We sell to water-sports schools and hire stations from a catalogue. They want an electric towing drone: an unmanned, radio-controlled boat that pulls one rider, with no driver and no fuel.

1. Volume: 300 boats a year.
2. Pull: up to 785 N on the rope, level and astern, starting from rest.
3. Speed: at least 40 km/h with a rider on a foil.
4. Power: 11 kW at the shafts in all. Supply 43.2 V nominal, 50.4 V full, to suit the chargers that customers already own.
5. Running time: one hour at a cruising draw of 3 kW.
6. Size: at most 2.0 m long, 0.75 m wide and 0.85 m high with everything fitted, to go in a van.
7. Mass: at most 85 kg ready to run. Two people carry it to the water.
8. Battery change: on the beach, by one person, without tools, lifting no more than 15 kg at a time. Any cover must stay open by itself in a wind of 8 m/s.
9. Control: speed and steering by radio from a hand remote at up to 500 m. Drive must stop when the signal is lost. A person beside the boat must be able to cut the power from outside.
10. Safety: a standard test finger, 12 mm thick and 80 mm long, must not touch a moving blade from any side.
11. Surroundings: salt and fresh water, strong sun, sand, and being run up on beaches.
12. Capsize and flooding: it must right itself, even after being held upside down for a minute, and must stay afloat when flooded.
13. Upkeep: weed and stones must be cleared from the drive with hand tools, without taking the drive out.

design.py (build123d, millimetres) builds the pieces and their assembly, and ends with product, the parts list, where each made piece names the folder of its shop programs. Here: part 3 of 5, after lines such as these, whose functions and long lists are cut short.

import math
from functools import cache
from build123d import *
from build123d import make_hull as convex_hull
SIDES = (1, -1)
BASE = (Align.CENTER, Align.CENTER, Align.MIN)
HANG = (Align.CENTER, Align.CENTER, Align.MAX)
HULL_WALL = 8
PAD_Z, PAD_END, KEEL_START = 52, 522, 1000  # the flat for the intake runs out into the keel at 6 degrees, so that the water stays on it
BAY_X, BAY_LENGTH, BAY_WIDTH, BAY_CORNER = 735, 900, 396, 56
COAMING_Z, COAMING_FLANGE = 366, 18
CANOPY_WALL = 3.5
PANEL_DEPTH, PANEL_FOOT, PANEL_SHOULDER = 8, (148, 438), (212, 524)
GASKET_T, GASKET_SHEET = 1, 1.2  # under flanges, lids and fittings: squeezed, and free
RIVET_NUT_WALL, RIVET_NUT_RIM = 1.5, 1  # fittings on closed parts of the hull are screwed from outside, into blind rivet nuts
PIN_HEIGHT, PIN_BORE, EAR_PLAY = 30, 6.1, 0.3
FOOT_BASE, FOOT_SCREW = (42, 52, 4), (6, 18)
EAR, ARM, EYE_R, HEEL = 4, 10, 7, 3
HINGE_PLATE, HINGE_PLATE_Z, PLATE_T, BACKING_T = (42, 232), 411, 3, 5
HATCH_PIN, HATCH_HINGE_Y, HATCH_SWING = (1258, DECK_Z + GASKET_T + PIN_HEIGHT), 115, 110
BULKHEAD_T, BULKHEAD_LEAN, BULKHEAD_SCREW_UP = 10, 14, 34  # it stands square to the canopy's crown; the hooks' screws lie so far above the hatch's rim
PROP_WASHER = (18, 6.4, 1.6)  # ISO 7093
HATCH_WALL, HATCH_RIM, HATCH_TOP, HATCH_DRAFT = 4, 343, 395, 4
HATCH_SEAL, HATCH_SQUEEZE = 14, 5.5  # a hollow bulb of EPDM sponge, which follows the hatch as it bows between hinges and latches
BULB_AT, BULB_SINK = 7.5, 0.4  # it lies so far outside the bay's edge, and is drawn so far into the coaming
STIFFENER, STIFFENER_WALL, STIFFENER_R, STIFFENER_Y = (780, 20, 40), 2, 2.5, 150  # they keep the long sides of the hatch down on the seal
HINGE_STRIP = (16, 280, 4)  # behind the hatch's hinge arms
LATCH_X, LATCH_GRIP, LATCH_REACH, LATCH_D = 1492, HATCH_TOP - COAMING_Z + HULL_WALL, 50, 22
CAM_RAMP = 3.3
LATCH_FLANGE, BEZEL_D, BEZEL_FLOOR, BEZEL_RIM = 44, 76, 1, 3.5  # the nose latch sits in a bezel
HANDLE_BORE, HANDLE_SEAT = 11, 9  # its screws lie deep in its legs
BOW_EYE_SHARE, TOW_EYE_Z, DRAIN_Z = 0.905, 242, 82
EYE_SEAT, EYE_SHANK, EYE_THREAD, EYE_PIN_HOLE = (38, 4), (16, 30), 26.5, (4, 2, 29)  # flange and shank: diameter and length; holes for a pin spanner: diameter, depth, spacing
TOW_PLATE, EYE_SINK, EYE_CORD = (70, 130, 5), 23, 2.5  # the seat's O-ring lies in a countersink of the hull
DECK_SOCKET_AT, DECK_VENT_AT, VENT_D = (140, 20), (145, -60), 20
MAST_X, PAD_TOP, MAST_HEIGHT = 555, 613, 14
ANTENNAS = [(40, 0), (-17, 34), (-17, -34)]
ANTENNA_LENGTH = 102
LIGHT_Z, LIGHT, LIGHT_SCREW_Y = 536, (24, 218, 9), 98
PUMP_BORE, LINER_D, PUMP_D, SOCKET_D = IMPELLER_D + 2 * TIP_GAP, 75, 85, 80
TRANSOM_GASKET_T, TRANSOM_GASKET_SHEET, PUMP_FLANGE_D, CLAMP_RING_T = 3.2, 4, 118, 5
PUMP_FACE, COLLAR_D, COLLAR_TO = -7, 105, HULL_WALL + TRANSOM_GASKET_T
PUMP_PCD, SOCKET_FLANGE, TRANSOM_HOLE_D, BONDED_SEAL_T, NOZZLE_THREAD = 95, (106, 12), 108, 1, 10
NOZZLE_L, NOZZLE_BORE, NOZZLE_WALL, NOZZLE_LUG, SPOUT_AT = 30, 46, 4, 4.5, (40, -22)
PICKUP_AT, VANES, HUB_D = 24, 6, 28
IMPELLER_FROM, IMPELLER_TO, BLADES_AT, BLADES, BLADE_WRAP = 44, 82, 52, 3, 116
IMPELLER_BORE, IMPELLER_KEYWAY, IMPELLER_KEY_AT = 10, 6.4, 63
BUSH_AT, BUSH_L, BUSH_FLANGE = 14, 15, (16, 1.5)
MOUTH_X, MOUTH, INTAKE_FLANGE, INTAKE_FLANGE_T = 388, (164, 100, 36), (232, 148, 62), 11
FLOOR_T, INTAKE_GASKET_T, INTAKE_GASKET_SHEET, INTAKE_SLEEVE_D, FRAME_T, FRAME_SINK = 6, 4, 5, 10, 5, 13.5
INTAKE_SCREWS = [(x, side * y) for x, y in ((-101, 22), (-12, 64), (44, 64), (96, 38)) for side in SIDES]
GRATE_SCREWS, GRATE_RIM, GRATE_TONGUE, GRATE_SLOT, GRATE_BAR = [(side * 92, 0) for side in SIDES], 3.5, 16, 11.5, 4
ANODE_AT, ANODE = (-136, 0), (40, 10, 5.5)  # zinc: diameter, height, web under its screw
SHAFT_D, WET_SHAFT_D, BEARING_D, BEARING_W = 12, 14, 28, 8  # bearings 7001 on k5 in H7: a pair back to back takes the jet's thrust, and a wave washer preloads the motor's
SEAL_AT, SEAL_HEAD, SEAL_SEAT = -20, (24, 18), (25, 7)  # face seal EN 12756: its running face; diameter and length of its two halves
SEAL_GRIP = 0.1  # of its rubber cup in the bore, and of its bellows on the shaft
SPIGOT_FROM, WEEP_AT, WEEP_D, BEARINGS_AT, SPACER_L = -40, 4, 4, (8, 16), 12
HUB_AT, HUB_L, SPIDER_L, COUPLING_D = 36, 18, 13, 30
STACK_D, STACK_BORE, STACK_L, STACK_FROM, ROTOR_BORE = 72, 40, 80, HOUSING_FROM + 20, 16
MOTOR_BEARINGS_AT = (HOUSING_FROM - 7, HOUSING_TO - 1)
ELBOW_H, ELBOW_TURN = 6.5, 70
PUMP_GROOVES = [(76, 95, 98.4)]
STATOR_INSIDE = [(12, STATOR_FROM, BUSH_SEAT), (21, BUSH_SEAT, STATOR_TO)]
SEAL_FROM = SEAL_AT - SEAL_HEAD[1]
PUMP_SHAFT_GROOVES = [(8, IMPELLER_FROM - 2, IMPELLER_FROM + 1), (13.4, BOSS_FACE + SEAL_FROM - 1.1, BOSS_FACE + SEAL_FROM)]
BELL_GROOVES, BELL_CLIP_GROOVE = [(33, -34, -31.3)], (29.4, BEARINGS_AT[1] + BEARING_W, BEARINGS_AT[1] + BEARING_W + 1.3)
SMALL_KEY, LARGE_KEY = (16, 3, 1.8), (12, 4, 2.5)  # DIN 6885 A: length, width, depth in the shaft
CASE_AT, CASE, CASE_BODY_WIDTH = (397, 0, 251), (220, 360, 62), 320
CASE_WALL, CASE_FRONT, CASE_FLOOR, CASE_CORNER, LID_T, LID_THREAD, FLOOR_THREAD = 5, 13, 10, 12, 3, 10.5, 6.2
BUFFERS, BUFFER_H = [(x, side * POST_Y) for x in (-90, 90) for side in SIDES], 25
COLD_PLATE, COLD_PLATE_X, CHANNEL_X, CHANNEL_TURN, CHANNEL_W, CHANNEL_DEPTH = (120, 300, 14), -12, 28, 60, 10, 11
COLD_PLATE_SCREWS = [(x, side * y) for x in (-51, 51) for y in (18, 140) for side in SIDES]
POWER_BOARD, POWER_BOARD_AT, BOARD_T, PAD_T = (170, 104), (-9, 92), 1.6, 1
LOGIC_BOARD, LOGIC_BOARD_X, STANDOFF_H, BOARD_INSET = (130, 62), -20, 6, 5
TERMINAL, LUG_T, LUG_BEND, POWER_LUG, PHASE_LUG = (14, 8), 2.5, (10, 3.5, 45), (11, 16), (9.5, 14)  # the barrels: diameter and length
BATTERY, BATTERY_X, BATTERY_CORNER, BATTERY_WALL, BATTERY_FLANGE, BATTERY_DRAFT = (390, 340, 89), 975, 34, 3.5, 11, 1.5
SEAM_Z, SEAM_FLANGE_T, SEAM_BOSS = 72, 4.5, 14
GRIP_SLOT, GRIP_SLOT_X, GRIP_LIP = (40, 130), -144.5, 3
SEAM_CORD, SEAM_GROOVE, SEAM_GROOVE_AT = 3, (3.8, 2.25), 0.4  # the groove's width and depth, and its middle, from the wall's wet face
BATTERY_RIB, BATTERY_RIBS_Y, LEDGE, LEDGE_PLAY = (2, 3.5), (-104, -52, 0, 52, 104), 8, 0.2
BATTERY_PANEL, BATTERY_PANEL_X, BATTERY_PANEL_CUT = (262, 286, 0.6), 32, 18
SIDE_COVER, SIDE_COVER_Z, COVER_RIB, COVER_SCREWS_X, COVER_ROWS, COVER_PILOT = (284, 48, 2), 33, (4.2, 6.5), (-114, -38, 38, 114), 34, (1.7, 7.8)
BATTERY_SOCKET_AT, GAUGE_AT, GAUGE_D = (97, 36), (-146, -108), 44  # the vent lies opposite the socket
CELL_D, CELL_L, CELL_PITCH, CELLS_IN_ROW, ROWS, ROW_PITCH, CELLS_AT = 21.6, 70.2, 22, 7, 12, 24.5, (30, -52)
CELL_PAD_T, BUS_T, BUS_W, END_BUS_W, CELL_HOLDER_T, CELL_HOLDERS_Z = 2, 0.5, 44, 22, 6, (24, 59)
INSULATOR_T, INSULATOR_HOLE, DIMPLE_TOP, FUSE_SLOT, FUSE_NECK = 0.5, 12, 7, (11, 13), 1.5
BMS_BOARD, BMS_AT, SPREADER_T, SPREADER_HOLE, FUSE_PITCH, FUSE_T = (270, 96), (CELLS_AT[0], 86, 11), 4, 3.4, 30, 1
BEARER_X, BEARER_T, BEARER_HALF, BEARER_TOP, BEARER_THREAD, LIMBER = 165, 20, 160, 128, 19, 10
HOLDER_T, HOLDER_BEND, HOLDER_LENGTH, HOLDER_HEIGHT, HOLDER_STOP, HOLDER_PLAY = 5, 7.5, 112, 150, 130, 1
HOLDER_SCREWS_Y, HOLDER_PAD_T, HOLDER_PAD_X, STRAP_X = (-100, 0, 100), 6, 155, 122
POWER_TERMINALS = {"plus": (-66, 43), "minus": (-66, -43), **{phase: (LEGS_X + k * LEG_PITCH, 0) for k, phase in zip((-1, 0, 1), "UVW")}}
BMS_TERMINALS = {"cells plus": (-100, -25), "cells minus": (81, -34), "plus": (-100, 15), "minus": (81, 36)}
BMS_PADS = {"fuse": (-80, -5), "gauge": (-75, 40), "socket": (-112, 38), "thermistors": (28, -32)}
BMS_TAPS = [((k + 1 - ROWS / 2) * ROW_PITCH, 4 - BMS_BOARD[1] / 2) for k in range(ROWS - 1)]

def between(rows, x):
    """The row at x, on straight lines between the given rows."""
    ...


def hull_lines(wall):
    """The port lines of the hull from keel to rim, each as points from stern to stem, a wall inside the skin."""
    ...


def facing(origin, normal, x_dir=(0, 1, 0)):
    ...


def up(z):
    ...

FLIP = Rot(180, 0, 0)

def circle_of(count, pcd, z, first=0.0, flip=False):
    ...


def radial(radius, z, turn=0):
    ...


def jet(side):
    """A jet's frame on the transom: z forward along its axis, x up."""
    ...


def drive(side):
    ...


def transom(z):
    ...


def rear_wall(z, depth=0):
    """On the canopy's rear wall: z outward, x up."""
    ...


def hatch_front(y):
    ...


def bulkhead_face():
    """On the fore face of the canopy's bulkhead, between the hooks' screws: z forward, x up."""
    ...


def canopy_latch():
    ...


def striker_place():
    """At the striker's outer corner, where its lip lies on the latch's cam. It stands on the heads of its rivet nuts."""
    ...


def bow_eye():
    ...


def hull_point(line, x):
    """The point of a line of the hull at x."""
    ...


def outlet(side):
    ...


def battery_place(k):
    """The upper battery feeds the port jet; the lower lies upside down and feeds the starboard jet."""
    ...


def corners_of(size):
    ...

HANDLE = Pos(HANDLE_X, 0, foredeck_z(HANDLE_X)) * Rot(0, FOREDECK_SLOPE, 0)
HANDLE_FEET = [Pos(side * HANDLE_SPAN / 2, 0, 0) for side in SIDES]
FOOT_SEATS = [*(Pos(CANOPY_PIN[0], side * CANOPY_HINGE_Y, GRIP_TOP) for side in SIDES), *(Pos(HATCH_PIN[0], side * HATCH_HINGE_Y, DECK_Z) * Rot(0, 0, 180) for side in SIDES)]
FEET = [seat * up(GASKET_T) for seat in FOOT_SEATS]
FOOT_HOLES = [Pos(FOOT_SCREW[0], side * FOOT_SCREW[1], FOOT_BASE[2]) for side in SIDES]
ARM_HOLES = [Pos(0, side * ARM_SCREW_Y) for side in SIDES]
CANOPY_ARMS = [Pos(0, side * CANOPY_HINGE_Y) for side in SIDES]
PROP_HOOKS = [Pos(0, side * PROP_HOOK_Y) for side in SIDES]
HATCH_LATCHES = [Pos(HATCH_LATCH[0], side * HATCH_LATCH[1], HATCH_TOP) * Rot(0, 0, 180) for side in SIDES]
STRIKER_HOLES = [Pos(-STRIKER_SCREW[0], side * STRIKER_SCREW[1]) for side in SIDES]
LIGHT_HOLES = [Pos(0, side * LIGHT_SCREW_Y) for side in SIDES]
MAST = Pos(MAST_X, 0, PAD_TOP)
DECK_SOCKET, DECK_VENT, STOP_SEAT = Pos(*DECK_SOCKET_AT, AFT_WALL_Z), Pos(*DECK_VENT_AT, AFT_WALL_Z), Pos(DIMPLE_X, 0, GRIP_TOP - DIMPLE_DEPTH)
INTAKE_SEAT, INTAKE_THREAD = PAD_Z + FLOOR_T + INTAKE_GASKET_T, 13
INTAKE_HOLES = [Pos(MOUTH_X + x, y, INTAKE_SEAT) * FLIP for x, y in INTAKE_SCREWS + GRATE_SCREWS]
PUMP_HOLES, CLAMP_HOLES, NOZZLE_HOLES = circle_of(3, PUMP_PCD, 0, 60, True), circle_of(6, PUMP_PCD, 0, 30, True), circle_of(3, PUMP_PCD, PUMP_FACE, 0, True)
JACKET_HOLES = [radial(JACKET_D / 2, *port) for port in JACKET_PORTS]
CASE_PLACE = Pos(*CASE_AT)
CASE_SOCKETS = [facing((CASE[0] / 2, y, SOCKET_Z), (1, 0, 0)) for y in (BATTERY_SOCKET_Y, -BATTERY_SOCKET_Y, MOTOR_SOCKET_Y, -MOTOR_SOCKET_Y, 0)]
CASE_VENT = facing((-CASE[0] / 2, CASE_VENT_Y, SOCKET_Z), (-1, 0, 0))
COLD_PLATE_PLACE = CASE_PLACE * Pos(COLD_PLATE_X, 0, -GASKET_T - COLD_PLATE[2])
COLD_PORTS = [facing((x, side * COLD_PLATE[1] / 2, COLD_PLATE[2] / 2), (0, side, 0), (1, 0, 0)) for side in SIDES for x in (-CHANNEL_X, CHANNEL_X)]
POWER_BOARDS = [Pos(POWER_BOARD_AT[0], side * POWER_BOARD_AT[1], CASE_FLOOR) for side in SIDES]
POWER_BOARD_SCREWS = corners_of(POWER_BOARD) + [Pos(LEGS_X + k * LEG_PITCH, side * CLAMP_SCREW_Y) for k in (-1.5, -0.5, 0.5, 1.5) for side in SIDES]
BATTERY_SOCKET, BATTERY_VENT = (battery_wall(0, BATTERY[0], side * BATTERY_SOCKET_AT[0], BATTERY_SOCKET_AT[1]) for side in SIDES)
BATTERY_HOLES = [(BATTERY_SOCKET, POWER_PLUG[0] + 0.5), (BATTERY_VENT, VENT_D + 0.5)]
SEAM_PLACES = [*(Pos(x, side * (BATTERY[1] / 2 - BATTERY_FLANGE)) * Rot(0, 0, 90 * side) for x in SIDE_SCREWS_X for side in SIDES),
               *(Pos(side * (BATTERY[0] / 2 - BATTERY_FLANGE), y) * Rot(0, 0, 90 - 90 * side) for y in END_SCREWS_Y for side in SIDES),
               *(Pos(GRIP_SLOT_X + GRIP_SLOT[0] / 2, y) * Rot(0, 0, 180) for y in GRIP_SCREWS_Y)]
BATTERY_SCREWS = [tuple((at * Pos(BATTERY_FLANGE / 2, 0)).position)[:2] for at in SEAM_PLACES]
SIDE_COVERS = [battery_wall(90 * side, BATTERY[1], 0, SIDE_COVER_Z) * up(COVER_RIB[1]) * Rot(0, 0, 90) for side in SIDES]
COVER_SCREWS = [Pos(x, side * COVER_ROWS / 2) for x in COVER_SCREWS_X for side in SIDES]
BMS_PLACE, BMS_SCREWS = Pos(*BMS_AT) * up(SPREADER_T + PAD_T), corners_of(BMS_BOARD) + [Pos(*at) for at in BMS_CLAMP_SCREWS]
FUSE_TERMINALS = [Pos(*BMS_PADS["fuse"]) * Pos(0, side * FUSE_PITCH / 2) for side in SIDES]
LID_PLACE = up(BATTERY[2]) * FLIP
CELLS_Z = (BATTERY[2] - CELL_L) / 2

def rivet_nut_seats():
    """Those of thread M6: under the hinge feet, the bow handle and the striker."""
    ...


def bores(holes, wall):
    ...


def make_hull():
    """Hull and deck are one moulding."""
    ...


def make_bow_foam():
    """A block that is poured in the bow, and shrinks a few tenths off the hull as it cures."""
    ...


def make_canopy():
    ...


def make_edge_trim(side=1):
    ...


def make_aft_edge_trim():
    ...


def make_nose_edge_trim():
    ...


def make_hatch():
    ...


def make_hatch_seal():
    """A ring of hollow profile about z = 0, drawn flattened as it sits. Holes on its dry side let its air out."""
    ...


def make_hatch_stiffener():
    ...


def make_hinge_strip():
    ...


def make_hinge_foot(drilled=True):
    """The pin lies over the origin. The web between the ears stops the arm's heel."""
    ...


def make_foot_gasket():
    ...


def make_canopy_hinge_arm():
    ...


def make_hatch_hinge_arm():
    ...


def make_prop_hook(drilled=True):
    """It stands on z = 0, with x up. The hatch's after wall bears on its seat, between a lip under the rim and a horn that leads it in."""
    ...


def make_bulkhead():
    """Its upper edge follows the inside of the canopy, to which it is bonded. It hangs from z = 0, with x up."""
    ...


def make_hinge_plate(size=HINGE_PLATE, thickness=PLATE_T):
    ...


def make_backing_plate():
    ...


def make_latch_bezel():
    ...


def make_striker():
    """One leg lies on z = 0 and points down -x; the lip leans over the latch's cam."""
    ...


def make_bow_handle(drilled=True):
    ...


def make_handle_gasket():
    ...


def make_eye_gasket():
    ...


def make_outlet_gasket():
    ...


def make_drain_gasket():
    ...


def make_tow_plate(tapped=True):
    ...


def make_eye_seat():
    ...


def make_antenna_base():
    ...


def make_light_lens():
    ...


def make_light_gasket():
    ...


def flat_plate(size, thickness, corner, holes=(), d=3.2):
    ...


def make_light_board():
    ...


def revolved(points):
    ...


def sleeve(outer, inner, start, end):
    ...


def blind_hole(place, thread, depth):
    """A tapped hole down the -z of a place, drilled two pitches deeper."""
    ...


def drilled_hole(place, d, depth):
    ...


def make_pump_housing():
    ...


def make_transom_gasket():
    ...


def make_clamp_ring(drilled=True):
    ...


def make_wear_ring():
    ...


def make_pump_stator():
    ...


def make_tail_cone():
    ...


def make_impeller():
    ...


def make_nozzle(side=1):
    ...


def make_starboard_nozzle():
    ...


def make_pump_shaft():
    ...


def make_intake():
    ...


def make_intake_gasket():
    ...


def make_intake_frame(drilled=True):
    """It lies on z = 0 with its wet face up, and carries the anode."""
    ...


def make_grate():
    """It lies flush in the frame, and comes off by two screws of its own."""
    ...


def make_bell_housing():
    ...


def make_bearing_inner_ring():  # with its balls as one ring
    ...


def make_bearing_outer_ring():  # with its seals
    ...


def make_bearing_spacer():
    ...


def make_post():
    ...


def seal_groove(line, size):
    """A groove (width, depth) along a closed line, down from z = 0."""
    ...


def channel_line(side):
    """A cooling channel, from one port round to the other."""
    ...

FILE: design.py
def channels():
    return [Face(channel_line(side).offset_2d(CHANNEL_W / 2)) for side in SIDES]


def make_cold_plate():
    with BuildPart() as plate:
        add(flat_plate(COLD_PLATE, COLD_PLATE[2], 6, COLD_PLATE_SCREWS, 4.5))
        for channel in channels():
            extrude(channel.moved(up(COLD_PLATE[2])), amount=CHANNEL_DEPTH, dir=(0, 0, -1), mode=Mode.SUBTRACT)
        add(bores([(at, 7) for at in COLD_PORTS], 12.5) + bores([(at, 8) for at in COLD_PORTS], 5.5), mode=Mode.SUBTRACT)  # M8 x 1
    return plate.part


def make_cold_plate_gasket():
    with BuildPart() as gasket:
        add(flat_plate(COLD_PLATE, GASKET_SHEET, 6, COLD_PLATE_SCREWS, 4.5))
        for channel in channels():
            extrude(channel, amount=GASKET_SHEET, dir=(0, 0, 1), mode=Mode.SUBTRACT)
    return gasket.part


def make_power_board():
    return flat_plate(POWER_BOARD, BOARD_T, 3, POWER_BOARD_SCREWS)


def make_thermal_pad():
    return flat_plate(POWER_BOARD, PAD_T, 3, POWER_BOARD_SCREWS, 3.6)


def make_logic_board():
    return flat_plate(LOGIC_BOARD, BOARD_T, 3, corners_of(LOGIC_BOARD))


# ---- Batteries
def battery_outline(shrink):
    with BuildSketch() as outline:
        Rectangle(*BATTERY[:2])
        chamfer(outline.vertices(), BATTERY_CORNER)
        fillet(outline.vertices(), 24)
        if shrink:
            offset(amount=-shrink)
    return outline.sketch.face()


def grip_slot(grow):
    with BuildSketch() as outline:
        with Locations((GRIP_SLOT_X, 0)):
            RectangleRounded(GRIP_SLOT[0] + 2 * grow, GRIP_SLOT[1] + 2 * grow, 10 + grow)
    return outline.sketch.face()


def shell_height(lid):
    return BATTERY[2] - SEAM_Z if lid else SEAM_Z


def drafted(outline, by, seam, bottom, beyond=0):
    """A solid from an outline that is moved by so much at the seam, and further toward the shell's face."""
    draft = math.tan(math.radians(BATTERY_DRAFT))
    return Solid.make_loft([outline(by + (seam - z) * draft).moved(up(z)).outer_wire() for z in (bottom, seam + beyond)], ruled=True)


def seam_lines():
    return [battery_outline(BATTERY_FLANGE + SEAM_GROOVE_AT).outer_wire(), grip_slot(SEAM_GROOVE_AT).outer_wire()]


def rib(start, end, half, bottom, top):
    """A rib along x, with half a degree of draft."""
    return Solid.make_loft([Wire.make_polygon([(start, -y, z), (end, -y, z), (end, y, z), (start, y, z)]) for y, z in ((half, bottom), (half - abs(top - bottom) / 100, top))])


def gusset(flange, foot):
    """A rib from a wall, which lies along y, to the flange."""
    return Solid.make_loft([Wire.make_polygon([(-3, -half, z), (out, -half, z), (out, half, z), (-3, half, z)]) for z, out, half in ((foot, 2.5, 1.2 - (flange - foot) / 110), (flange + 1, 3.5, 1.2))])


def cover_rib(flange):
    """It takes two screws of a side cover, in whose frame it lies."""
    width, high = COVER_RIB
    return Solid.make_loft([Wire.make_polygon([(-half, y, -high - 1), (half, y, -high - 1), (half, y, 0), (-half, y, 0)]) for y, half in ((SIDE_COVER_Z - 6, width / 2 - 0.28), (SIDE_COVER_Z - flange - 1, width / 2 + 0.28))])


def ledge(seam, top):
    """It stands at a wall that lies along y, and stays clear of the other shell's wall."""
    lean, half = math.tan(math.radians(BATTERY_DRAFT)), BATTERY_RIB[0] / 2
    foot = (seam - top) * lean if top < seam else 0.6
    with BuildPart() as part:
        with BuildSketch(Plane.XZ):
            Polygon((-0.5, 3), (foot + LEDGE + 2, 3), (foot + LEDGE, top), *([(-0.5, top)] if top < seam else [(foot + 0.4, top), (foot, seam), (-0.5, seam)]), align=None)
        extrude(amount=half, both=True)
        add(rib(-5, 20, half, 3, top), mode=Mode.INTERSECT)
    return part.part


def battery_ribs(lid):
    seam, half, high = shell_height(lid), BATTERY[1] / 2 - BATTERY_FLANGE - BATTERY_WALL, BATTERY_WALL + BATTERY_RIB[1]
    gaps = [row_place(k + 0.5).position.X for k in range(ROWS - 1)]
    return [*(rib(-half, half, BATTERY_RIB[0] / 2, 3, high).moved(Pos(x, 0) * Rot(0, 0, 90)) for x in gaps),
            *(rib(GRIP_SLOT_X + GRIP_SLOT[0] / 2 + BATTERY_WALL, BATTERY[0] / 2 - BATTERY_FLANGE - BATTERY_WALL, BATTERY_RIB[0] / 2, 3, high).moved(Pos(0, y)) for y in BATTERY_RIBS_Y),
            *(ledge(seam, CELL_HOLDERS_Z[0] - LEDGE_PLAY * lid).moved(Pos(x, side * half) * Rot(0, 0, -90 * side)) for x in gaps[:-1] for side in SIDES)]


def battery_room(lid):
    seam = shell_height(lid)
    with BuildPart() as room:
        add(drafted(battery_outline, BATTERY_FLANGE + BATTERY_WALL, seam, BATTERY_WALL))
        add(drafted(grip_slot, BATTERY_WALL, seam, 0), mode=Mode.SUBTRACT)
        fillet(room.edges().group_by(Axis.Z)[0], 2)
        if lid:
            with Locations(GAUGE_AT):
                Cone(GAUGE_D / 2 + 5 + BATTERY_WALL, GAUGE_D / 2 + 1 + BATTERY_WALL, 6 + BATTERY_WALL, align=BASE, mode=Mode.SUBTRACT)
        else:
            with Locations(*[Pos(*BMS_AT) * at for at in BMS_SCREWS]):
                Cone(3.3, 3, BMS_AT[2], align=HANG, mode=Mode.SUBTRACT)
    return room.part


def battery_shell(lid):
    """Base and lid stand on their outer face, with the seam at the top."""
    seam = shell_height(lid)
    flange = seam - SEAM_FLANGE_T
    with BuildPart() as shell:
        add(drafted(battery_outline, BATTERY_FLANGE, seam, 0))
        add(drafted(grip_slot, 0, seam, -1, 1), mode=Mode.SUBTRACT)
        fillet(shell.edges().group_by(Axis.Z)[0], 5)
        with BuildSketch(Plane.XY.offset(seam)):
            add(battery_outline(0))
            with Locations((GRIP_SLOT_X + (GRIP_LIP - BATTERY_FLANGE) / 2, 0)):
                RectangleRounded(GRIP_SLOT[0] - GRIP_LIP - BATTERY_FLANGE, GRIP_SLOT[1] - 2 * GRIP_LIP, 7, mode=Mode.SUBTRACT)
        extrude(amount=-SEAM_FLANGE_T, taper=1)
        if lid:
            add([gusset(flange, 6).moved(at * Pos(0, side * 6)) for at in SEAM_PLACES for side in SIDES])
            with Locations(GAUGE_AT):
                Cone(GAUGE_D / 2 + 5, GAUGE_D / 2 + 2, 6, align=BASE, mode=Mode.SUBTRACT)
            with BuildSketch() as panel:
                with Locations((BATTERY_PANEL_X, 0)):
                    Rectangle(*BATTERY_PANEL[:2])
                chamfer(panel.vertices(), BATTERY_PANEL_CUT)
                fillet(panel.vertices(), 10)
            extrude(amount=BATTERY_PANEL[2], mode=Mode.SUBTRACT)
        else:
            with Locations(*[(x, y, seam - SEAM_BOSS) for x, y in BATTERY_SCREWS]):
                Cone(3.6, 3.9, SEAM_BOSS - 1, align=BASE)
            add([gusset(flange, seam - SEAM_BOSS if abs(at.position.Y) > BATTERY_SOCKET_AT[0] else 6).moved(at) for at in SEAM_PLACES])
            add([cover_rib(flange).moved(cover * Pos(x, 0)) for cover in SIDE_COVERS for x in COVER_SCREWS_X])
        add(battery_room(lid), mode=Mode.SUBTRACT)
        add(battery_ribs(lid))
        with Locations(*[(x, y, seam) for x, y in BATTERY_SCREWS]):
            if lid:
                Cylinder(2, SEAM_FLANGE_T + 1, align=HANG, mode=Mode.SUBTRACT)
            else:
                Cone(1.35, 1.48, SEAM_BOSS - 1.5, align=HANG, mode=Mode.SUBTRACT)
        if lid:
            with Locations(GAUGE_AT):
                Cylinder(8.25, 30, mode=Mode.SUBTRACT)
        else:
            add([seal_groove(line, SEAM_GROOVE).moved(up(seam)) for line in seam_lines()], mode=Mode.SUBTRACT)
            with Locations(*[Pos(*BMS_AT) * at for at in BMS_SCREWS]):
                Cylinder(1.15, 8.2, align=HANG, mode=Mode.SUBTRACT)
    return shell.part


def make_battery_base():
    with BuildPart() as base:
        add(battery_shell(False))
        add(bores(BATTERY_HOLES, BATTERY_WALL), mode=Mode.SUBTRACT)
        add([drilled_hole(cover * at, *COVER_PILOT) for cover in SIDE_COVERS for at in COVER_SCREWS], mode=Mode.SUBTRACT)
    return base.part


def make_battery_lid():
    return battery_shell(True)

def make_side_cover():
    return flat_plate(SIDE_COVER, SIDE_COVER[2], 6, COVER_SCREWS, 2.6)


def row_place(k):
    return Pos(CELLS_AT[0] + (k - (ROWS - 1) / 2) * ROW_PITCH, CELLS_AT[1])


ROW_LENGTH = CELL_D + (CELLS_IN_ROW - 1) * CELL_PITCH


def make_cell_holder():
    with BuildPart() as holder:
        with BuildSketch():
            add(battery_outline(BATTERY_FLANGE + BATTERY_WALL + 1.7))
            with Locations((GRIP_SLOT_X + GRIP_SLOT[0] / 2 + BATTERY_WALL + 1.7, 0)):
                Rectangle(200, 400, align=(Align.MAX, Align.CENTER), mode=Mode.SUBTRACT)
            with Locations(*[row_place(k) for k in range(ROWS)]):
                SlotOverall(ROW_LENGTH + 0.5, CELL_D + 0.2, rotation=90, mode=Mode.SUBTRACT)
            with Locations((CELLS_AT[0], CELLS_AT[1] + ROW_LENGTH / 2 + 6)):
                RectangleRounded(BMS_BOARD[0], BMS_BOARD[1] + 12, 8, align=(Align.CENTER, Align.MIN), mode=Mode.SUBTRACT)  # for the leads
        extrude(amount=CELL_HOLDER_T)
    return holder.part


def cell_spots(rows):
    """The middles of the cells in so many rows, about the middle of these."""
    return [((k - (rows - 1) / 2) * ROW_PITCH, (j - (CELLS_IN_ROW - 1) / 2) * CELL_PITCH) for k in range(rows) for j in range(CELLS_IN_ROW)]


def make_cell_insulator():
    return flat_plate((ROWS * ROW_PITCH - 1, ROW_LENGTH + 2), INSULATOR_T, 6, cell_spots(ROWS), INSULATOR_HOLE)


def bus_blank(rows):
    """The flat of a plate for one row of cells, or for two. In the latter a slot leaves each dimple only a neck, toward the other row."""
    (inner, outer), spots = FUSE_SLOT, cell_spots(rows)
    with BuildSketch() as slot:
        with BuildLine():
            gap = math.degrees(math.asin((2 * FUSE_NECK + outer - inner) / (outer + inner)))
            arc = CenterArc((0, 0), (outer + inner) / 4, gap, 360 - 2 * gap)
        SlotArc(arc, (outer - inner) / 2)
    with BuildSketch() as blank:
        RectangleRounded(BUS_W if rows > 1 else END_BUS_W, ROW_LENGTH - 2, 3)
        if rows > 1:
            with Locations(*[Pos(x, y) * Rot(0, 0, 180 * (x > 0)) for x, y in spots]):
                add(slot.sketch, mode=Mode.SUBTRACT)
    return blank.sketch


def make_bus_plate(rows=2):
    top = DIMPLE_TOP / 2
    with BuildPart() as plate:
        extrude(bus_blank(rows), amount=BUS_T)
        with Locations(*[(*at, BUS_T) for at in cell_spots(rows)]):
            Cone(top + INSULATOR_T, top, INSULATOR_T, align=BASE)
        with Locations(*cell_spots(rows)):
            Cone(top + INSULATOR_T, top, INSULATOR_T, align=BASE, mode=Mode.SUBTRACT)
    return plate.part


def make_end_bus_plate():
    return make_bus_plate(1)


def make_cell_pad():
    """Only the shells' ribs squeeze it, by 0.6."""
    return flat_plate((ROWS * ROW_PITCH - 4, ROW_LENGTH), CELL_PAD_T, 8)


def make_bms_board():
    return flat_plate(BMS_BOARD, BOARD_T, 3, BMS_SCREWS)


def under_bms(thickness):
    """A plate under the BMS board, cut back from the solder joints of the cells' taps."""
    with BuildPart() as plate:
        add(flat_plate(BMS_BOARD, thickness, 3, BMS_SCREWS, SPREADER_HOLE))
        with BuildSketch():
            with Locations((0, -BMS_BOARD[1] / 2)):
                RectangleRounded(2 * BMS_TAPS[-1][0] + 4, 14, 2)
        extrude(amount=thickness, mode=Mode.SUBTRACT)
    return plate.part


def make_heat_spreader():
    return under_bms(SPREADER_T)


def make_bms_pad():
    return under_bms(PAD_T)


def bearer_outline(x):
    """A bearer across the hull at x, from the keel's limber hole out to its ends: (y, z) below its top."""
    edges = hull_lines(HULL_WALL)[:7]
    lines = [[p + (q - p) * k / 3 for p, q in zip(low, high)] for low, high in zip(edges, edges[1:]) for k in range(3)]
    rows = [[tuple(hull_point(line, x + by))[1:] for line in lines] for by in (-BEARER_T / 2, BEARER_T / 2)]
    breadths = [30, *sorted({round(y) for row in rows for y, _ in row if 35 < y < BEARER_HALF - 3}), BEARER_HALF]
    pad = between([(PAD_END, PAD_Z), (KEEL_START, 0)], x - BEARER_T / 2)[1] + HULL_WALL + LIMBER
    floor = lambda y: max(pad, *(between(row, y)[1] for row in rows))
    half = [(y, round(max(floor(y), (floor(y - 3) + floor(y + 3)) / 2) + 0.3 - BEARER_TOP, 1)) for y in breadths]  # eased where the hull's corners fill
    return [*half, (BEARER_HALF, 0), (-BEARER_HALF, 0), *[(-y, z) for y, z in half[::-1]]]


BEARER_HOLES = [facing((y, 0, BEARER_T / 2), (0, 1, 0), (1, 0, 0)) for y in HOLDER_SCREWS_Y]


def make_bearer(x):
    with BuildPart() as bearer:
        with BuildSketch():
            Polygon(*bearer_outline(x), align=None)
        extrude(amount=BEARER_T)
        add([blind_hole(at, 6, BEARER_THREAD) for at in BEARER_HOLES], mode=Mode.SUBTRACT)
    return bearer.part


def make_aft_bearer():
    return make_bearer(BATTERY_X - BEARER_X)


def make_fore_bearer():
    return make_bearer(BATTERY_X + BEARER_X)


def make_battery_holder():
    """A cradle for one end of the two batteries, about their middle: two cheeks and an end stop."""
    t, r, end, half = HOLDER_T, HOLDER_BEND, BATTERY[0] / 2 + HOLDER_PLAY, BATTERY[1] / 2 + HOLDER_PLAY
    start, cheek, relief = end - HOLDER_LENGTH, HOLDER_LENGTH - 44, r + t
    with BuildPart() as holder:
        with BuildSketch():
            port = [(end - r, HOLDER_STOP / 2), (end - relief, HOLDER_STOP / 2), (end - relief, 120), (start + cheek, half - relief), (start + cheek, half - r), (start, half - r)]
            Polygon(*port, *[(x, -y) for x, y in port[::-1]], align=None)
            with Locations(*[(BEARER_X, y) for y in HOLDER_SCREWS_Y]):
                Circle(3.3, mode=Mode.SUBTRACT)
        extrude(amount=t)
        for turn, reach, middle, width in ((0, end, 0, HOLDER_STOP), (90, half, -start - cheek / 2, cheek), (-90, half, start + cheek / 2, cheek)):
            with BuildSketch(Plane(Rot(0, 0, turn) * Pos(reach - r, middle, r + t) * Rot(90, 0, 0))):
                Circle(r + t)
                Circle(r, mode=Mode.SUBTRACT)
                Rectangle(r + t, r + t, align=(Align.MIN, Align.MAX), mode=Mode.INTERSECT)
                with Locations((r, 0)):
                    Rectangle(t, HOLDER_HEIGHT - r - t, align=Align.MIN)
            extrude(amount=width / 2, both=True)
    return holder.part


def make_holder_pad():
    return flat_plate((56, 240), HOLDER_PAD_T, 8, [(BEARER_X - HOLDER_PAD_X, y) for y in HOLDER_SCREWS_Y], 14)


# ---- Bought parts
def hexagon(flats, start, end):
    with BuildPart() as part:
        with BuildSketch(Plane.XY.offset(start)):
            RegularPolygon(flats / 2, 6, major_radius=False)
        extrude(amount=end - start)
    return part.part


def screw(d, length, head, key, floor):
    with BuildPart() as part:
        add(revolved([(0, -length), (0.38 * d, -length), (d / 2, 0.12 * d - length), (d / 2, 0), *head, (0, head[-1][1])]))
        add(hexagon(key, floor, head[-1][1]), mode=Mode.SUBTRACT)
    return part.part


def make_cap_screw(d, length):  # ISO 4762
    r, key = {3: (2.75, 2.5), 4: (3.5, 3), 5: (4.25, 4), 6: (5, 5), 8: (6.5, 6)}[d]
    return screw(d, length, [(r, 0), (r, 0.9 * d), (r - 0.1 * d, d)], key, 0.45 * d)


def make_button_screw(d, length):  # ISO 7380
    r, high, key = {3: (2.85, 1.65, 2), 4: (3.8, 2.2, 2.5), 5: (4.75, 2.75, 3), 6: (5.25, 3.3, 4)}[d]
    return screw(d, length, [(r, 0), (r, 0.15 * high), (0.9 * r, 0.4 * high), (0.7 * r, 0.75 * high), (0.48 * r, high)], key, 0.4 * high)


def make_tapping_screw(d, length):
    with BuildPart() as part:
        add(revolved([(0, -length), (0.1 * d, -length), (d / 2, 0.8 * d - length), (d / 2, 0), (0.945 * d, 0), (0.945 * d, 0.48 * d), (0.64 * d, 0.83 * d), (0, 0.83 * d)]))
        with Locations(up(0.83 * d), up(0.83 * d) * Rot(0, 0, 90)):
            Box(d, 0.2 * d, 0.45 * d, align=HANG, mode=Mode.SUBTRACT)
    return part.part


def make_countersunk_screw(d, length):  # ISO 10642
    with BuildPart() as part:
        add(revolved([(0, -length), (0.38 * d, -length), (d / 2, 0.12 * d - length), (d / 2, -0.62 * d), (1.12 * d, 0), (0, 0)]))
        add(hexagon(2 * d / 3, -0.44 * d, 0), mode=Mode.SUBTRACT)
    return part.part


def rivet_nut_head(d):
    return d + 2 * (RIVET_NUT_WALL + RIVET_NUT_RIM)


def make_rivet_nut(d, length):
    """Closed at its end, and drawn before its neck is folded behind the wall. Its head sets the squeeze of the gasket round it."""
    body, head, neck = d / 2 + RIVET_NUT_WALL, rivet_nut_head(d) / 2, -HULL_WALL - 3
    return revolved([(0, -length), (body - 0.5, -length), (body, 0.5 - length), (body, 0), (head, 0), (head, GASKET_T), (d / 2 + 0.6, GASKET_T), (d / 2 + 0.6, neck), (d / 2, neck),
                     (d / 2, 2 - length), (0, 2 - length)])


def make_nut(d, flats, high, collar=0.0):
    with BuildPart() as nut:
        add(hexagon(flats, 0, high))
        if collar:
            Cylinder(0.47 * flats, high + collar, align=BASE)
        Cylinder(d / 2, 4 * high, mode=Mode.SUBTRACT)
    return nut.part


def make_o_ring(bore, cord):
    with BuildPart() as part:
        Torus((bore + cord) / 2, cord / 2)
    return part.part


def make_circlip(inner, outer, thickness, lugs):
    """An open ring; lugs: the radius at which its two plier lugs lie."""
    with BuildPart() as clip:
        with BuildSketch():
            Circle(outer / 2)
            Circle(inner / 2, mode=Mode.SUBTRACT)
            with PolarLocations(lugs, 2, 270 - math.degrees(3.2 / lugs), 2 * math.degrees(3.2 / lugs), endpoint=True):
                Circle(1.6)
            Rectangle(3.3, outer, align=(Align.CENTER, Align.MAX), mode=Mode.SUBTRACT)
        extrude(amount=thickness)
    return clip.part


def make_shaft_seal():
    """The face seal's seat, in its rubber cup."""
    d, length, r = SEAL_SEAT[0] + SEAL_GRIP, SEAL_SEAT[1], WET_SHAFT_D / 2 + 0.5
    return revolved([(r, 0), (d / 2, 0), (d / 2, length - 0.7), (d / 2 - 0.6, length), (r, length)])


def make_seal_head():
    """The face seal's sprung half, which turns with the shaft."""
    (d, length), r = SEAL_HEAD, (WET_SHAFT_D - SEAL_GRIP) / 2
    return revolved([(r, -length), (d / 2 - 1.5, -length), (d / 2 - 1.5, -8), (d / 2, -7), (d / 2, -2), (r + 2.5, -2), (r + 2.5, 0), (r + 0.7, 0), (r + 0.7, -2), (r, -2)])


def make_anode():
    d, high, web = ANODE
    return revolved([(2.25, 0), (d / 2, 0), (d / 2, 2), (d / 4, high), (4, high), (4, web), (2.25, web)])


def make_key(key):
    with BuildPart() as part:
        with BuildSketch():
            SlotOverall(*key[:2])
        extrude(amount=key[1])
    return part.part


def claws(first, count, degrees, start, end):
    return [Solid.make_cylinder(COUPLING_D / 2, end - start, Plane(up(start) * Rot(0, 0, first + 360 * k / count - degrees / 2)), degrees) - Solid.make_cylinder(7, 200, Plane(up(-50))) for k in range(count)]


def make_coupling_hub():
    with BuildPart() as hub:
        add(sleeve(COUPLING_D, SHAFT_D, 0, HUB_L))
        add(claws(45, 2, 50, HUB_L, HUB_L + SPIDER_L - 1.5))
        Box(SHAFT_D / 2 + 1.8, LARGE_KEY[1], 2 * HUB_L, align=(Align.MIN, Align.CENTER, Align.CENTER), mode=Mode.SUBTRACT)
        add(bores([(radial(COUPLING_D / 2, HUB_L / 2), 4)], 7), mode=Mode.SUBTRACT)
    return hub.part


def make_coupling_spider():
    with BuildPart() as spider:
        add(sleeve(14, 9, 0, SPIDER_L))
        add(claws(0, 4, 40, 0, SPIDER_L))
    return spider.part


def make_motor_stator():
    with BuildPart() as stator:
        add(sleeve(STACK_D - 0.05, STACK_BORE, 0, STACK_L))
        with Locations(*circle_of(12, STACK_BORE, 0)):
            Box(5, 2, STACK_L, align=BASE, mode=Mode.SUBTRACT)
    return stator.part


def make_end_winding():
    with BuildPart() as winding:
        with Locations(*circle_of(12, 55, 0, 15)):
            Box(11, 9, 12, align=BASE)
        fillet(winding.edges().group_by(Axis.Z)[-1], 3)
        add(sleeve(62, 48, 0, 7))
    return winding.part


def make_hose_tail(thread=8, flats=11, barb=7, length=18):
    r = barb / 2
    barbs = [point for k in range(3) for point in ((r - 0.5, 6 + k * (length - 6) / 3), (r, 6 + k * (length - 6) / 3))]
    with BuildPart() as tail:
        add(revolved([(0, -5), (thread / 2, -5), (thread / 2, 0), (thread / 2, 4), (r - 0.5, 4), *barbs, (r - 0.5, length), (0, length)]))
        add(hexagon(flats, 0, 4))
        Cylinder(r - 1.3, 4 * length, mode=Mode.SUBTRACT)
    return tail.part


def make_hose_elbow():
    """Its barbs point along x."""
    with BuildPart() as elbow:
        add(make_hose_tail().moved(up(ELBOW_H) * Rot(0, 90, 0)))
        split(bisect_by=Plane.YZ.offset(5), keep=Keep.TOP)
        Box(11, 11, ELBOW_H + 5, align=BASE)
        Cylinder(4, 5, align=HANG)
        with Locations(up(ELBOW_H + 2.4)):
            Cylinder(2.3, 20, align=HANG, mode=Mode.SUBTRACT)
        with Locations(up(ELBOW_H) * Rot(0, 90, 0)):
            Cylinder(2.2, 20, align=BASE, mode=Mode.SUBTRACT)
    return elbow.part


def make_hose_clip():
    """The wall of the hose that it squeezes on to the barbs is drawn with it."""
    with BuildPart() as clip:
        add(sleeve(10, 7, 0, 6))
        with Locations((4.5, 0)):
            Box(3, 5, 6, align=(Align.MIN, Align.CENTER, Align.MIN))
    return clip.part


def make_tail_bush():
    d, flange = STATOR_INSIDE[0][0], BUSH_L - BUSH_FLANGE[1]
    return revolved([(4.015, 0), (d / 2, 0), (d / 2, flange), (BUSH_FLANGE[0] / 2, flange), (BUSH_FLANGE[0] / 2, BUSH_L), (4.015, BUSH_L)])


def make_outlet():
    return revolved([(2.2, 2), (2.2, -30), (3, -30), (3.5, -26), (3, -26), (3.5, -22), (3, -22), (3, -16), (5, -16), (5, 0), (7.5, 0), (7.5, 1), (6, 2)])


def make_drain_socket():
    return revolved([(6, 3), (6, -15), (8, -15), (8, 0), (15, 0), (15, 2), (14, 3)])


def make_drain_plug():
    with BuildPart() as plug:
        add(revolved([(0, -12), (6, -12), (6, 0), (10, 0), (10, 3), (0, 3)]))
        Box(5, 19, 11, align=BASE)
    return plug.part


def make_eye_bolt():
    with BuildPart() as bolt:
        add(revolved([(0, -24), (4, -24), (4, 0), (10, 0), (9, 6), (0, 6)]))
        with Locations(up(18.5) * Rot(90, 0, 0)):
            Torus(14, 4)
    return bolt.part


def make_hinge_pin():
    half = ARM / 2 + EAR_PLAY + EAR
    return revolved([(0, -half - 3), (3, -half - 3), (3, -half - 0.8), (2.5, -half - 0.8), (2.5, -half - 0.05), (3, -half - 0.05), (3, half), (5, half), (5, half + 2), (0, half + 2)])


def make_e_clip():  # DIN 6799
    with BuildPart() as clip:
        add(sleeve(11, 5, 0, 0.7))
        Box(6, 4.1, 2, align=(Align.MIN, Align.CENTER, Align.CENTER), mode=Mode.SUBTRACT)
    return clip.part


def make_latch_body():
    return revolved([(5.1, -24), (LATCH_D / 2, -24), (LATCH_D / 2, 0), (LATCH_FLANGE / 2, 0), (LATCH_FLANGE / 2, 1.5), (LATCH_FLANGE / 2 - 3, 3), (5.1, 3)])


def make_latch_handle():
    with BuildPart() as handle:
        with BuildSketch(Plane.XY.offset(3.1)):
            with Locations((12, 0)):
                SlotOverall(64, 20)
        extrude(amount=5)
        fillet(handle.edges().group_by(Axis.Z)[-1], 3)
        add(sleeve(10, 0, -LATCH_GRIP, 4))
        with Locations(up(-LATCH_GRIP)):
            Box(7, 7, 3.8, align=HANG)
        with Locations(up(-LATCH_GRIP - 4)):
            Cylinder(2.5, 12, align=BASE, mode=Mode.SUBTRACT)
    return handle.part


def make_latch_cam():
    with BuildPart() as cam:
        with BuildSketch():
            with Locations((LATCH_REACH / 2 - 4.5, 0)):
                SlotOverall(LATCH_REACH + 9, 18)
            Rectangle(7.05, 7.05, mode=Mode.SUBTRACT)
        extrude(amount=-4)
        chamfer(cam.faces().sort_by(Axis.Z)[-1].outer_wire().edges(), CAM_RAMP)  # a ramp, to draw the cover down
    return cam.part


def make_antenna():
    with BuildPart() as antenna:
        add(revolved([(0, -30), (4, -30), (4, 0), (6, 0), (6, 5), (4.6, 8), (4.6, 28), (3.4, ANTENNA_LENGTH - 5), (0, ANTENNA_LENGTH - 5)]))
        with Locations(up(ANTENNA_LENGTH - 5)):
            Sphere(3.4)
    return antenna.part


def insert_d(thread):
    return thread - (6.4 if thread > 30 else 4.4)


def make_socket(panel, d, flange):
    """A sealed panel socket: a thread behind its flange, and one for the plug's collar in front."""
    inside = insert_d(d) / 2 + 0.2
    return revolved([(0, -15), (panel / 2, -15), (panel / 2, 0), (flange / 2, 0), (flange / 2, 3), (d / 2, 3), (d / 2, 15), (inside, 15), (inside, 5), (0, 5)])


def make_plug(d, collar):
    """Its collar is fluted for the hand."""
    r, out, insert = d / 2, collar / 2, insert_d(d) / 2
    with BuildPart() as plug:
        add(revolved([(0, 6), (insert, 6), (insert, 15), (r, 15), (r, 4), (out, 4), (out, 22), (out - 4, 26), (out - 4, 24 + d), (0, 24 + d)]))
        with PolarLocations(out + 2, 12):
            Cylinder(3, 26, align=BASE, mode=Mode.SUBTRACT)
    return plug.part


def make_vent():
    r = VENT_D / 2
    return revolved([(0, 3), (r - 2, 3), (r - 2, -14), (r, -14), (r, 0), (r + 3, 0), (r + 3, 5), (r + 1, 7), (0, 7)])


def make_terminal():
    with BuildPart() as terminal:
        Box(TERMINAL[0], *TERMINAL, align=BASE)
        Hole(3)  # M6
    return terminal.part


def barrel_of(length):
    """The place at which a lead leaves a lug."""
    x, z, angle = LUG_BEND
    return Pos(x, 0, z) * Rot(0, 90 - angle, 0) * up(length)


def make_lug(d, length):
    with BuildPart() as lug:
        with BuildSketch():
            with Locations((LUG_BEND[0] / 2 - 2, 0)):
                RectangleRounded(LUG_BEND[0] + 8, 12, 4)
            Circle(3.2, mode=Mode.SUBTRACT)
        extrude(amount=LUG_T)
        with Locations(barrel_of(length)):
            Cylinder(d / 2, length, align=HANG)
    return lug.part


def make_fuse():
    with BuildPart() as fuse:
        add(flat_plate((12, FUSE_PITCH + 12), FUSE_T, 3, [(0, side * FUSE_PITCH / 2) for side in SIDES], 6.4))
        with Locations(up(FUSE_T)):
            Box(13, 15, 8)
    return fuse.part


def make_panel_button(d):
    return revolved([(0, -22), (6, -22), (6, -14), (8, -14), (8, 0), (d / 2, 0), (d / 2, 2), (d / 2 - 2, 3.5), (d / 4 + 1, 3.5), (d / 4, 2.5), (d / 4, 4.5), (0, 4.5)])


def make_gland(d, flats, cable):
    with BuildPart() as gland:
        add(revolved([(0, -8), (d / 2, -8), (d / 2, 0), (flats / 2 - 0.5, 0), (flats / 2 - 0.5, 15), (flats / 2 - 2, 19), (0, 19)]))
        add([hexagon(flats, 0, 4), hexagon(flats, 8, 15)])
        Cylinder(cable / 2 + 0.05, 60, mode=Mode.SUBTRACT)
    return gland.part


def make_lead_clamp():
    return revolved([(2.4, CANOPY_WALL), (2.4, -4), (5, -4), (5, 0), (3, 0), (3, CANOPY_WALL)])


def make_buffer():
    return revolved([(0, -18), (3, -18), (3, 0), (10, 0), (10, 2), (9, BUFFER_H / 2), (10, BUFFER_H - 2), (10, BUFFER_H), (3, BUFFER_H), (3, BUFFER_H + 18), (0, BUFFER_H + 18)])


def make_standoff():
    with BuildPart() as standoff:
        add(hexagon(5.5, 0, STANDOFF_H))
        Cylinder(1.5, 5, align=HANG)
        with Locations(up(1)):
            Cylinder(1.5, STANDOFF_H, align=BASE, mode=Mode.SUBTRACT)
    return standoff.part


def make_cell_row():
    with BuildPart() as row:
        with GridLocations(0, CELL_PITCH, 1, CELLS_IN_ROW):
            Cylinder(CELL_D / 2, CELL_L, align=BASE)
        with Locations(up(CELL_L / 2)):
            Box(5, ROW_LENGTH - CELL_D, CELL_L - 10)  # the glue between them
    return row.part


def make_strap():
    half, top = BATTERY[1] / 2 + HOLDER_PLAY + HOLDER_T, HOLDER_T + HOLDER_PAD_T + 2 * BATTERY[2]
    side = [(half, 0), (half, HOLDER_HEIGHT), (BATTERY[1] / 2, top - shell_height(True) + SEAM_FLANGE_T), (BATTERY[1] / 2 - BATTERY_FLANGE - 3, top)]
    with BuildPart() as strap:
        with BuildSketch(Plane.YZ):
            Polygon(*side, *[(-y, z) for y, z in side[::-1]], align=None)
            offset(amount=1.2)
            Polygon(*side, *[(-y, z) for y, z in side[::-1]], align=None, mode=Mode.SUBTRACT)
        extrude(amount=12.5, both=True)
        with Locations(up(top + 0.6)):
            Box(31, 44, 9, align=BASE)
    return strap.part


if __name__ == "__main__":
    here = Location()
    jets, drives = [jet(side) for side in SIDES], [drive(side) for side in SIDES]
    packs = [battery_place(k) for k in (0, 1)]
    latches = [canopy_latch() * up(BEZEL_FLOOR), *HATCH_LATCHES]
    hinge_seat, light = rear_wall(HINGE_PLATE_Z), rear_wall(LIGHT_Z, PANEL_DEPTH)
    prop_holes = [bulkhead_face() * hook * up(-BULKHEAD_T) * at * FLIP for hook in PROP_HOOKS for at in ARM_HOLES]
    pins = [foot * up(PIN_HEIGHT) * Rot(90, 0, 0) for foot in FEET]
    under_hull, frame = up(-HULL_WALL), Pos(MOUTH_X, 0, PAD_Z) * FLIP
    posts = [CASE_PLACE * Pos(x, y, -BUFFER_H) * Rot(0, 0, 180 * (y < 0)) for x, y in BUFFERS]
    case_top = CASE_PLACE * up(CASE[2] + LID_T)
    gauge = LID_PLACE * Pos(*GAUGE_AT, 6) * FLIP
    under_cells, over_cells = up(CELLS_Z - INSULATOR_T - BUS_T), up(CELLS_Z + CELL_L + INSULATOR_T + BUS_T) * FLIP  # the backs of the plates
    bus_places = [row_place(j + 0.5) * (over_cells if j % 2 else under_cells) for j in range(ROWS - 1)]
    cord_level = up(SEAM_Z - SEAM_GROOVE[1] + SEAM_CORD / 2)
    tails = [*(j * radial(PUMP_D / 2, PICKUP_AT) * Rot(0, 0, 180) for j in jets), *(COLD_PLATE_PLACE * at for at in COLD_PORTS)]
    elbows = [drive(side) * at * Rot(0, 0, side * turn) for side in SIDES for at, turn in zip(JACKET_HOLES, (ELBOW_TURN, -ELBOW_TURN))]
    barbs = tails + [elbow * up(ELBOW_H) * Rot(0, 90, 0) * Rot(0, 0, 180) for elbow in elbows]
    tow, outlets, on_gasket = transom(TOW_EYE_Z), [outlet(side) for side in SIDES], [up(GASKET_T)]
    clips = [*(barb * up(9) for barb in barbs), *(place * up(GASKET_T - 21) * FLIP for place in outlets)]
    power_sockets = [*(CASE_PLACE * at for at in CASE_SOCKETS[:2]), *(pack * BATTERY_SOCKET for pack in packs)]
    motor_sockets, signal_sockets = [CASE_PLACE * at for at in CASE_SOCKETS[2:4]], [CASE_PLACE * CASE_SOCKETS[4], DECK_SOCKET]
    vents = [DECK_VENT, *(pack * BATTERY_VENT for pack in packs)]
    bridges, guards = [CASE_PLACE * at * up(PAD_T + BOARD_T) for at in POWER_BOARDS], [pack * BMS_PLACE * up(BOARD_T) for pack in packs]  # the boards' upper faces
    terminals = [[*(bridge * Pos(*at) for at in POWER_TERMINALS.values()), *(guard * Pos(*at) for at in BMS_TERMINALS.values()), *(guard * at for at in FUSE_TERMINALS)]
                 for bridge, guard in zip(bridges, guards)]
    # The lugs of each side, turned the way that their leads run: the bridge's supply, its three phases, the cells, and the battery's socket
    lugs = [[at * up(TERMINAL[1]) * Rot(0, 0, turn) for at, turn in zip(row, (-60, 60, *[-35 * side] * 3, 230, -20, 190, 180))] for row, side in zip(terminals, SIDES)]
    fuses = [guard * Pos(*BMS_PADS["fuse"], TERMINAL[1]) for guard in guards]

    def put(piece, outer, inner=(here,)):
        """Copies of a piece, at each inner place of each outer place."""
        return [a * b * piece for a in outer for b in inner]

    assembly = Compound(children=[
        here * make_hull(),  # Hull-1
        Pos(-0.3, 0, 0.15) * make_bow_foam(),  # Bow foam-1
        *put(make_post(), posts),  # Post
        facing((BATTERY_X - BEARER_X - BEARER_T / 2, 0, BEARER_TOP), (1, 0, 0)) * make_aft_bearer(),  # Aft bearer-1
        facing((BATTERY_X + BEARER_X - BEARER_T / 2, 0, BEARER_TOP), (1, 0, 0)) * make_fore_bearer(),  # Fore bearer-1
        *put(make_handle_gasket(), [HANDLE], HANDLE_FEET),  # Handle gasket
        HANDLE * up(GASKET_T) * make_bow_handle(),  # Bow handle-1
        *put(make_cap_screw(6, 30), [HANDLE * up(GASKET_T + HANDLE_SEAT)], HANDLE_FEET),  # Handle screw
        *put(make_rivet_nut(6, 25), rivet_nut_seats()),  # Rivet nut M6
        bow_eye() * make_rivet_nut(8, 28),  # Rivet nut M8-1
        bow_eye() * make_eye_gasket(),  # Eye gasket-1
        *put(make_eye_bolt(), [tow * up(EYE_SEAT[1]), bow_eye() * up(GASKET_T)]),  # Eye bolt
        tow * make_eye_seat(),  # Eye seat-1
        tow * up(-0.41 * EYE_CORD) * make_o_ring(EYE_SHANK[0], EYE_CORD),  # Eye O-ring-1
        tow * under_hull * FLIP * make_tow_plate(),  # Tow plate-1
        tow * up(-HULL_WALL - TOW_PLATE[2]) * FLIP * make_nut(EYE_SHANK[0], 24, 8),  # Eye nut-1
        *put(make_outlet_gasket(), outlets),  # Outlet gasket
        *put(make_outlet(), outlets, on_gasket),  # Outlet
        *put(make_nut(10, 16, 5), outlets, [under_hull * FLIP]),  # Outlet nut
        transom(DRAIN_Z) * make_drain_gasket(),  # Drain gasket-1
        transom(DRAIN_Z) * up(GASKET_T) * make_drain_socket(),  # Drain socket-1
        transom(DRAIN_Z) * up(GASKET_T + 3) * make_drain_plug(),  # Drain plug-1
        *put(make_nut(16, 20, 5), [transom(DRAIN_Z) * under_hull, *(pack * gauge * up(-BATTERY_WALL) for pack in packs)], [FLIP]),  # Panel nut M16
        *put(make_vent(), [*vents, CASE_PLACE * CASE_VENT]),  # Vent
        *put(make_nut(20, 24, 5), [DECK_VENT * under_hull, *(at * up(-BATTERY_WALL) for at in vents[1:]), DECK_SOCKET * under_hull], [FLIP]),  # Panel nut M20
        STOP_SEAT * make_panel_button(20),  # Stop button-1

        here * make_canopy(),  # Canopy-1
        here * make_edge_trim(1),  # Port edge trim-1
        here * make_edge_trim(-1),  # Starboard edge trim-1
        here * make_aft_edge_trim(),  # Aft edge trim-1
        here * make_nose_edge_trim(),  # Nose edge trim-1
        hinge_seat * make_hinge_plate(),  # Hinge plate-1
        hinge_seat * up(-CANOPY_WALL) * FLIP * make_backing_plate(),  # Backing plate-1
        *put(make_canopy_hinge_arm(), [hinge_seat * up(PLATE_T)], CANOPY_ARMS),  # Canopy hinge arm
        *put(make_button_screw(6, 18), [hinge_seat * arm * up(-CANOPY_WALL - BACKING_T) for arm in CANOPY_ARMS], [at * FLIP for at in ARM_HOLES]),  # Canopy hinge screw
        bulkhead_face() * make_bulkhead(),  # Bulkhead-1
        *put(make_prop_hook(), [bulkhead_face()], PROP_HOOKS),  # Prop hook
        *put(sleeve(*PROP_WASHER[:2], 0, PROP_WASHER[2]), prop_holes),  # Prop washer
        *put(make_button_screw(6, 18), prop_holes, [up(PROP_WASHER[2])]),  # Prop screw
        MAST * make_antenna_base(),  # Antenna base-1
        *put(make_antenna(), [MAST], [Pos(*at, MAST_HEIGHT + 3.5) for at in ANTENNAS]),  # Antenna
        *put(make_nut(8, 13, 4), [MAST], [Pos(*at, -CANOPY_WALL) * FLIP for at in ANTENNAS]),  # Antenna nut
        light * make_light_gasket(),  # Light gasket-1
        light * up(GASKET_T) * make_light_board(),  # Light board-1
        light * up(GASKET_T) * make_light_lens(),  # Light lens-1
        *put(make_tapping_screw(2.9, 11), [light * up(-CANOPY_WALL)], [at * FLIP for at in LIGHT_HOLES]),  # Light screw
        light * up(-CANOPY_WALL) * make_lead_clamp(),  # Lead clamp-1

        here * make_hatch(),  # Hatch-1
        Pos(BAY_X, 0, COAMING_Z + (HATCH_SEAL - HATCH_SQUEEZE - BULB_SINK) / 2) * make_hatch_seal(),  # Hatch seal-1
        *put(make_hatch_stiffener(), [Pos(BAY_X, side * STIFFENER_Y, HATCH_TOP - HATCH_WALL - STIFFENER[2] / 2) for side in SIDES]),  # Hatch stiffener
        *put(make_hatch_hinge_arm(), [hatch_front(side * HATCH_HINGE_Y) for side in SIDES]),  # Hatch hinge arm
        hatch_front(0) * up(-HATCH_WALL) * FLIP * make_hinge_strip(),  # Hinge strip-1
        *put(make_button_screw(6, 14), [hatch_front(side * HATCH_HINGE_Y) * up(-HATCH_WALL - HINGE_STRIP[2]) for side in SIDES], [at * FLIP for at in ARM_HOLES]),  # Hatch hinge screw
        *put(make_foot_gasket(), FOOT_SEATS, [Pos(FOOT_SCREW[0], 0)]),  # Foot gasket
        *put(make_hinge_foot(), FEET),  # Hinge foot
        *put(make_button_screw(6, 25), FEET, FOOT_HOLES),  # Foot screw
        *put(make_hinge_pin(), pins),  # Hinge pin
        *put(make_e_clip(), pins, [up(-ARM / 2 - EAR - 1.08)]),  # Pin clip
        canopy_latch() * make_latch_bezel(),  # Latch bezel-1
        *put(make_latch_body(), latches),  # Latch body
        *put(make_latch_handle(), latches),  # Latch handle

        *put(make_nut(LATCH_D, 27, 5), [canopy_latch() * up(-CANOPY_WALL - 0.3), *(at * up(-HATCH_WALL) for at in HATCH_LATCHES)], [FLIP]),  # Latch nut
        *put(make_latch_cam(), latches, [up(-LATCH_GRIP)]),  # Latch cam
        *put(make_button_screw(5, 10), latches, [up(-LATCH_GRIP - 4) * FLIP]),  # Cam screw
        striker_place() * make_striker(),  # Striker-1
        *put(make_button_screw(6, 22), [striker_place() * up(PLATE_T)], STRIKER_HOLES),  # Striker screw

        here * make_intake(),  # Intake-1
        Pos(MOUTH_X, 0, PAD_Z + FLOOR_T) * make_intake_gasket(),  # Intake gasket-1
        *put(sleeve(INTAKE_SLEEVE_D, 6.4, 0, INTAKE_SEAT - PAD_Z), INTAKE_HOLES),  # Intake sleeve
        frame * make_intake_frame(),  # Intake frame-1
        *put(make_countersunk_screw(6, 25), [frame], [Pos(*at, FRAME_T) for at in INTAKE_SCREWS]),  # Intake screw
        frame * make_grate(),  # Grate-1
        *put(make_button_screw(6, 25), [frame], [Pos(*at, FRAME_T) for at in GRATE_SCREWS]),  # Grate screw
        frame * Pos(*ANODE_AT, FRAME_T) * make_anode(),  # Anode-1
        frame * Pos(*ANODE_AT, FRAME_T + ANODE[2]) * make_cap_screw(4, 10),  # Anode screw-1
        *put(make_pump_housing(), jets),  # Pump housing
        *put(make_o_ring(76, 2.5), jets, [up(sum(PUMP_GROOVES[0][1:]) / 2)]),  # Pump O-ring
        *put(make_transom_gasket(), jets, [up(-TRANSOM_GASKET_T), up(COLLAR_TO - TRANSOM_GASKET_SHEET)]),  # Transom gasket
        *put(make_clamp_ring(), jets, [up(COLLAR_TO)]),  # Clamp ring
        *put(sleeve(10, 5.7, 0, BONDED_SEAL_T), [j * up(PUMP_FACE) for j in jets], PUMP_HOLES + CLAMP_HOLES),  # Bonded seal
        *put(make_button_screw(5, 25), [j * up(PUMP_FACE - BONDED_SEAL_T) for j in jets], CLAMP_HOLES),  # Clamp screw
        *put(make_cap_screw(5, 100), [j * up(PUMP_FACE - BONDED_SEAL_T) for j in jets], PUMP_HOLES),  # Pump screw
        *put(make_wear_ring(), jets),  # Wear ring
        *put(make_impeller(), jets),  # Impeller
        *put(make_key(SMALL_KEY), jets, [radial(5 - SMALL_KEY[2], IMPELLER_KEY_AT)]),  # Impeller key
        *put(make_nut(10, 16, 8.4, 3), jets, [up(IMPELLER_FROM) * FLIP]),  # Impeller nut
        *put(make_pump_stator(), jets),  # Pump stator
        *put(make_tail_bush(), jets, [up(BUSH_AT)]),  # Tail bush
        *put(make_tail_cone(), jets),  # Tail cone
        jets[0] * make_nozzle(),  # Nozzle-1
        jets[1] * make_starboard_nozzle(),  # Starboard nozzle-1
        *put(make_cap_screw(5, 12), jets, [at * up(NOZZLE_LUG) for at in NOZZLE_HOLES]),  # Nozzle screw
        *put(make_hose_tail(5, 7, 5, 17), jets, [radial(*SPOUT_AT)]),  # Spout
        *put(make_pump_shaft(), jets),  # Pump shaft

        *put(make_bell_housing(), drives),  # Bell housing
        *put(make_o_ring(33, 2), drives, [up(sum(BELL_GROOVES[0][1:]) / 2)]),  # Bell O-ring
        *put(make_shaft_seal(), drives, [up(SEAL_AT)]),  # Shaft seal
        *put(make_seal_head(), drives, [up(SEAL_AT)]),  # Seal head
        *put(make_bearing_inner_ring(), drives, [up(z) for z in BEARINGS_AT + MOTOR_BEARINGS_AT]),  # Bearing inner ring
        *put(make_bearing_outer_ring(), drives, [up(z) for z in BEARINGS_AT + MOTOR_BEARINGS_AT]),  # Bearing outer ring
        *put(make_bearing_spacer(), drives, [up(BEARINGS_AT[1] + BEARING_W)]),  # Bearing spacer
        *put(make_circlip(PUMP_SHAFT_GROOVES[1][0], 17.6, 1, 8.6), drives, [up(SEAL_FROM - 1)]),  # Shaft circlip
        *put(make_circlip(24, 29.4, 1.2, 11), drives, [up(BELL_CLIP_GROOVE[1])]),  # Bore circlip
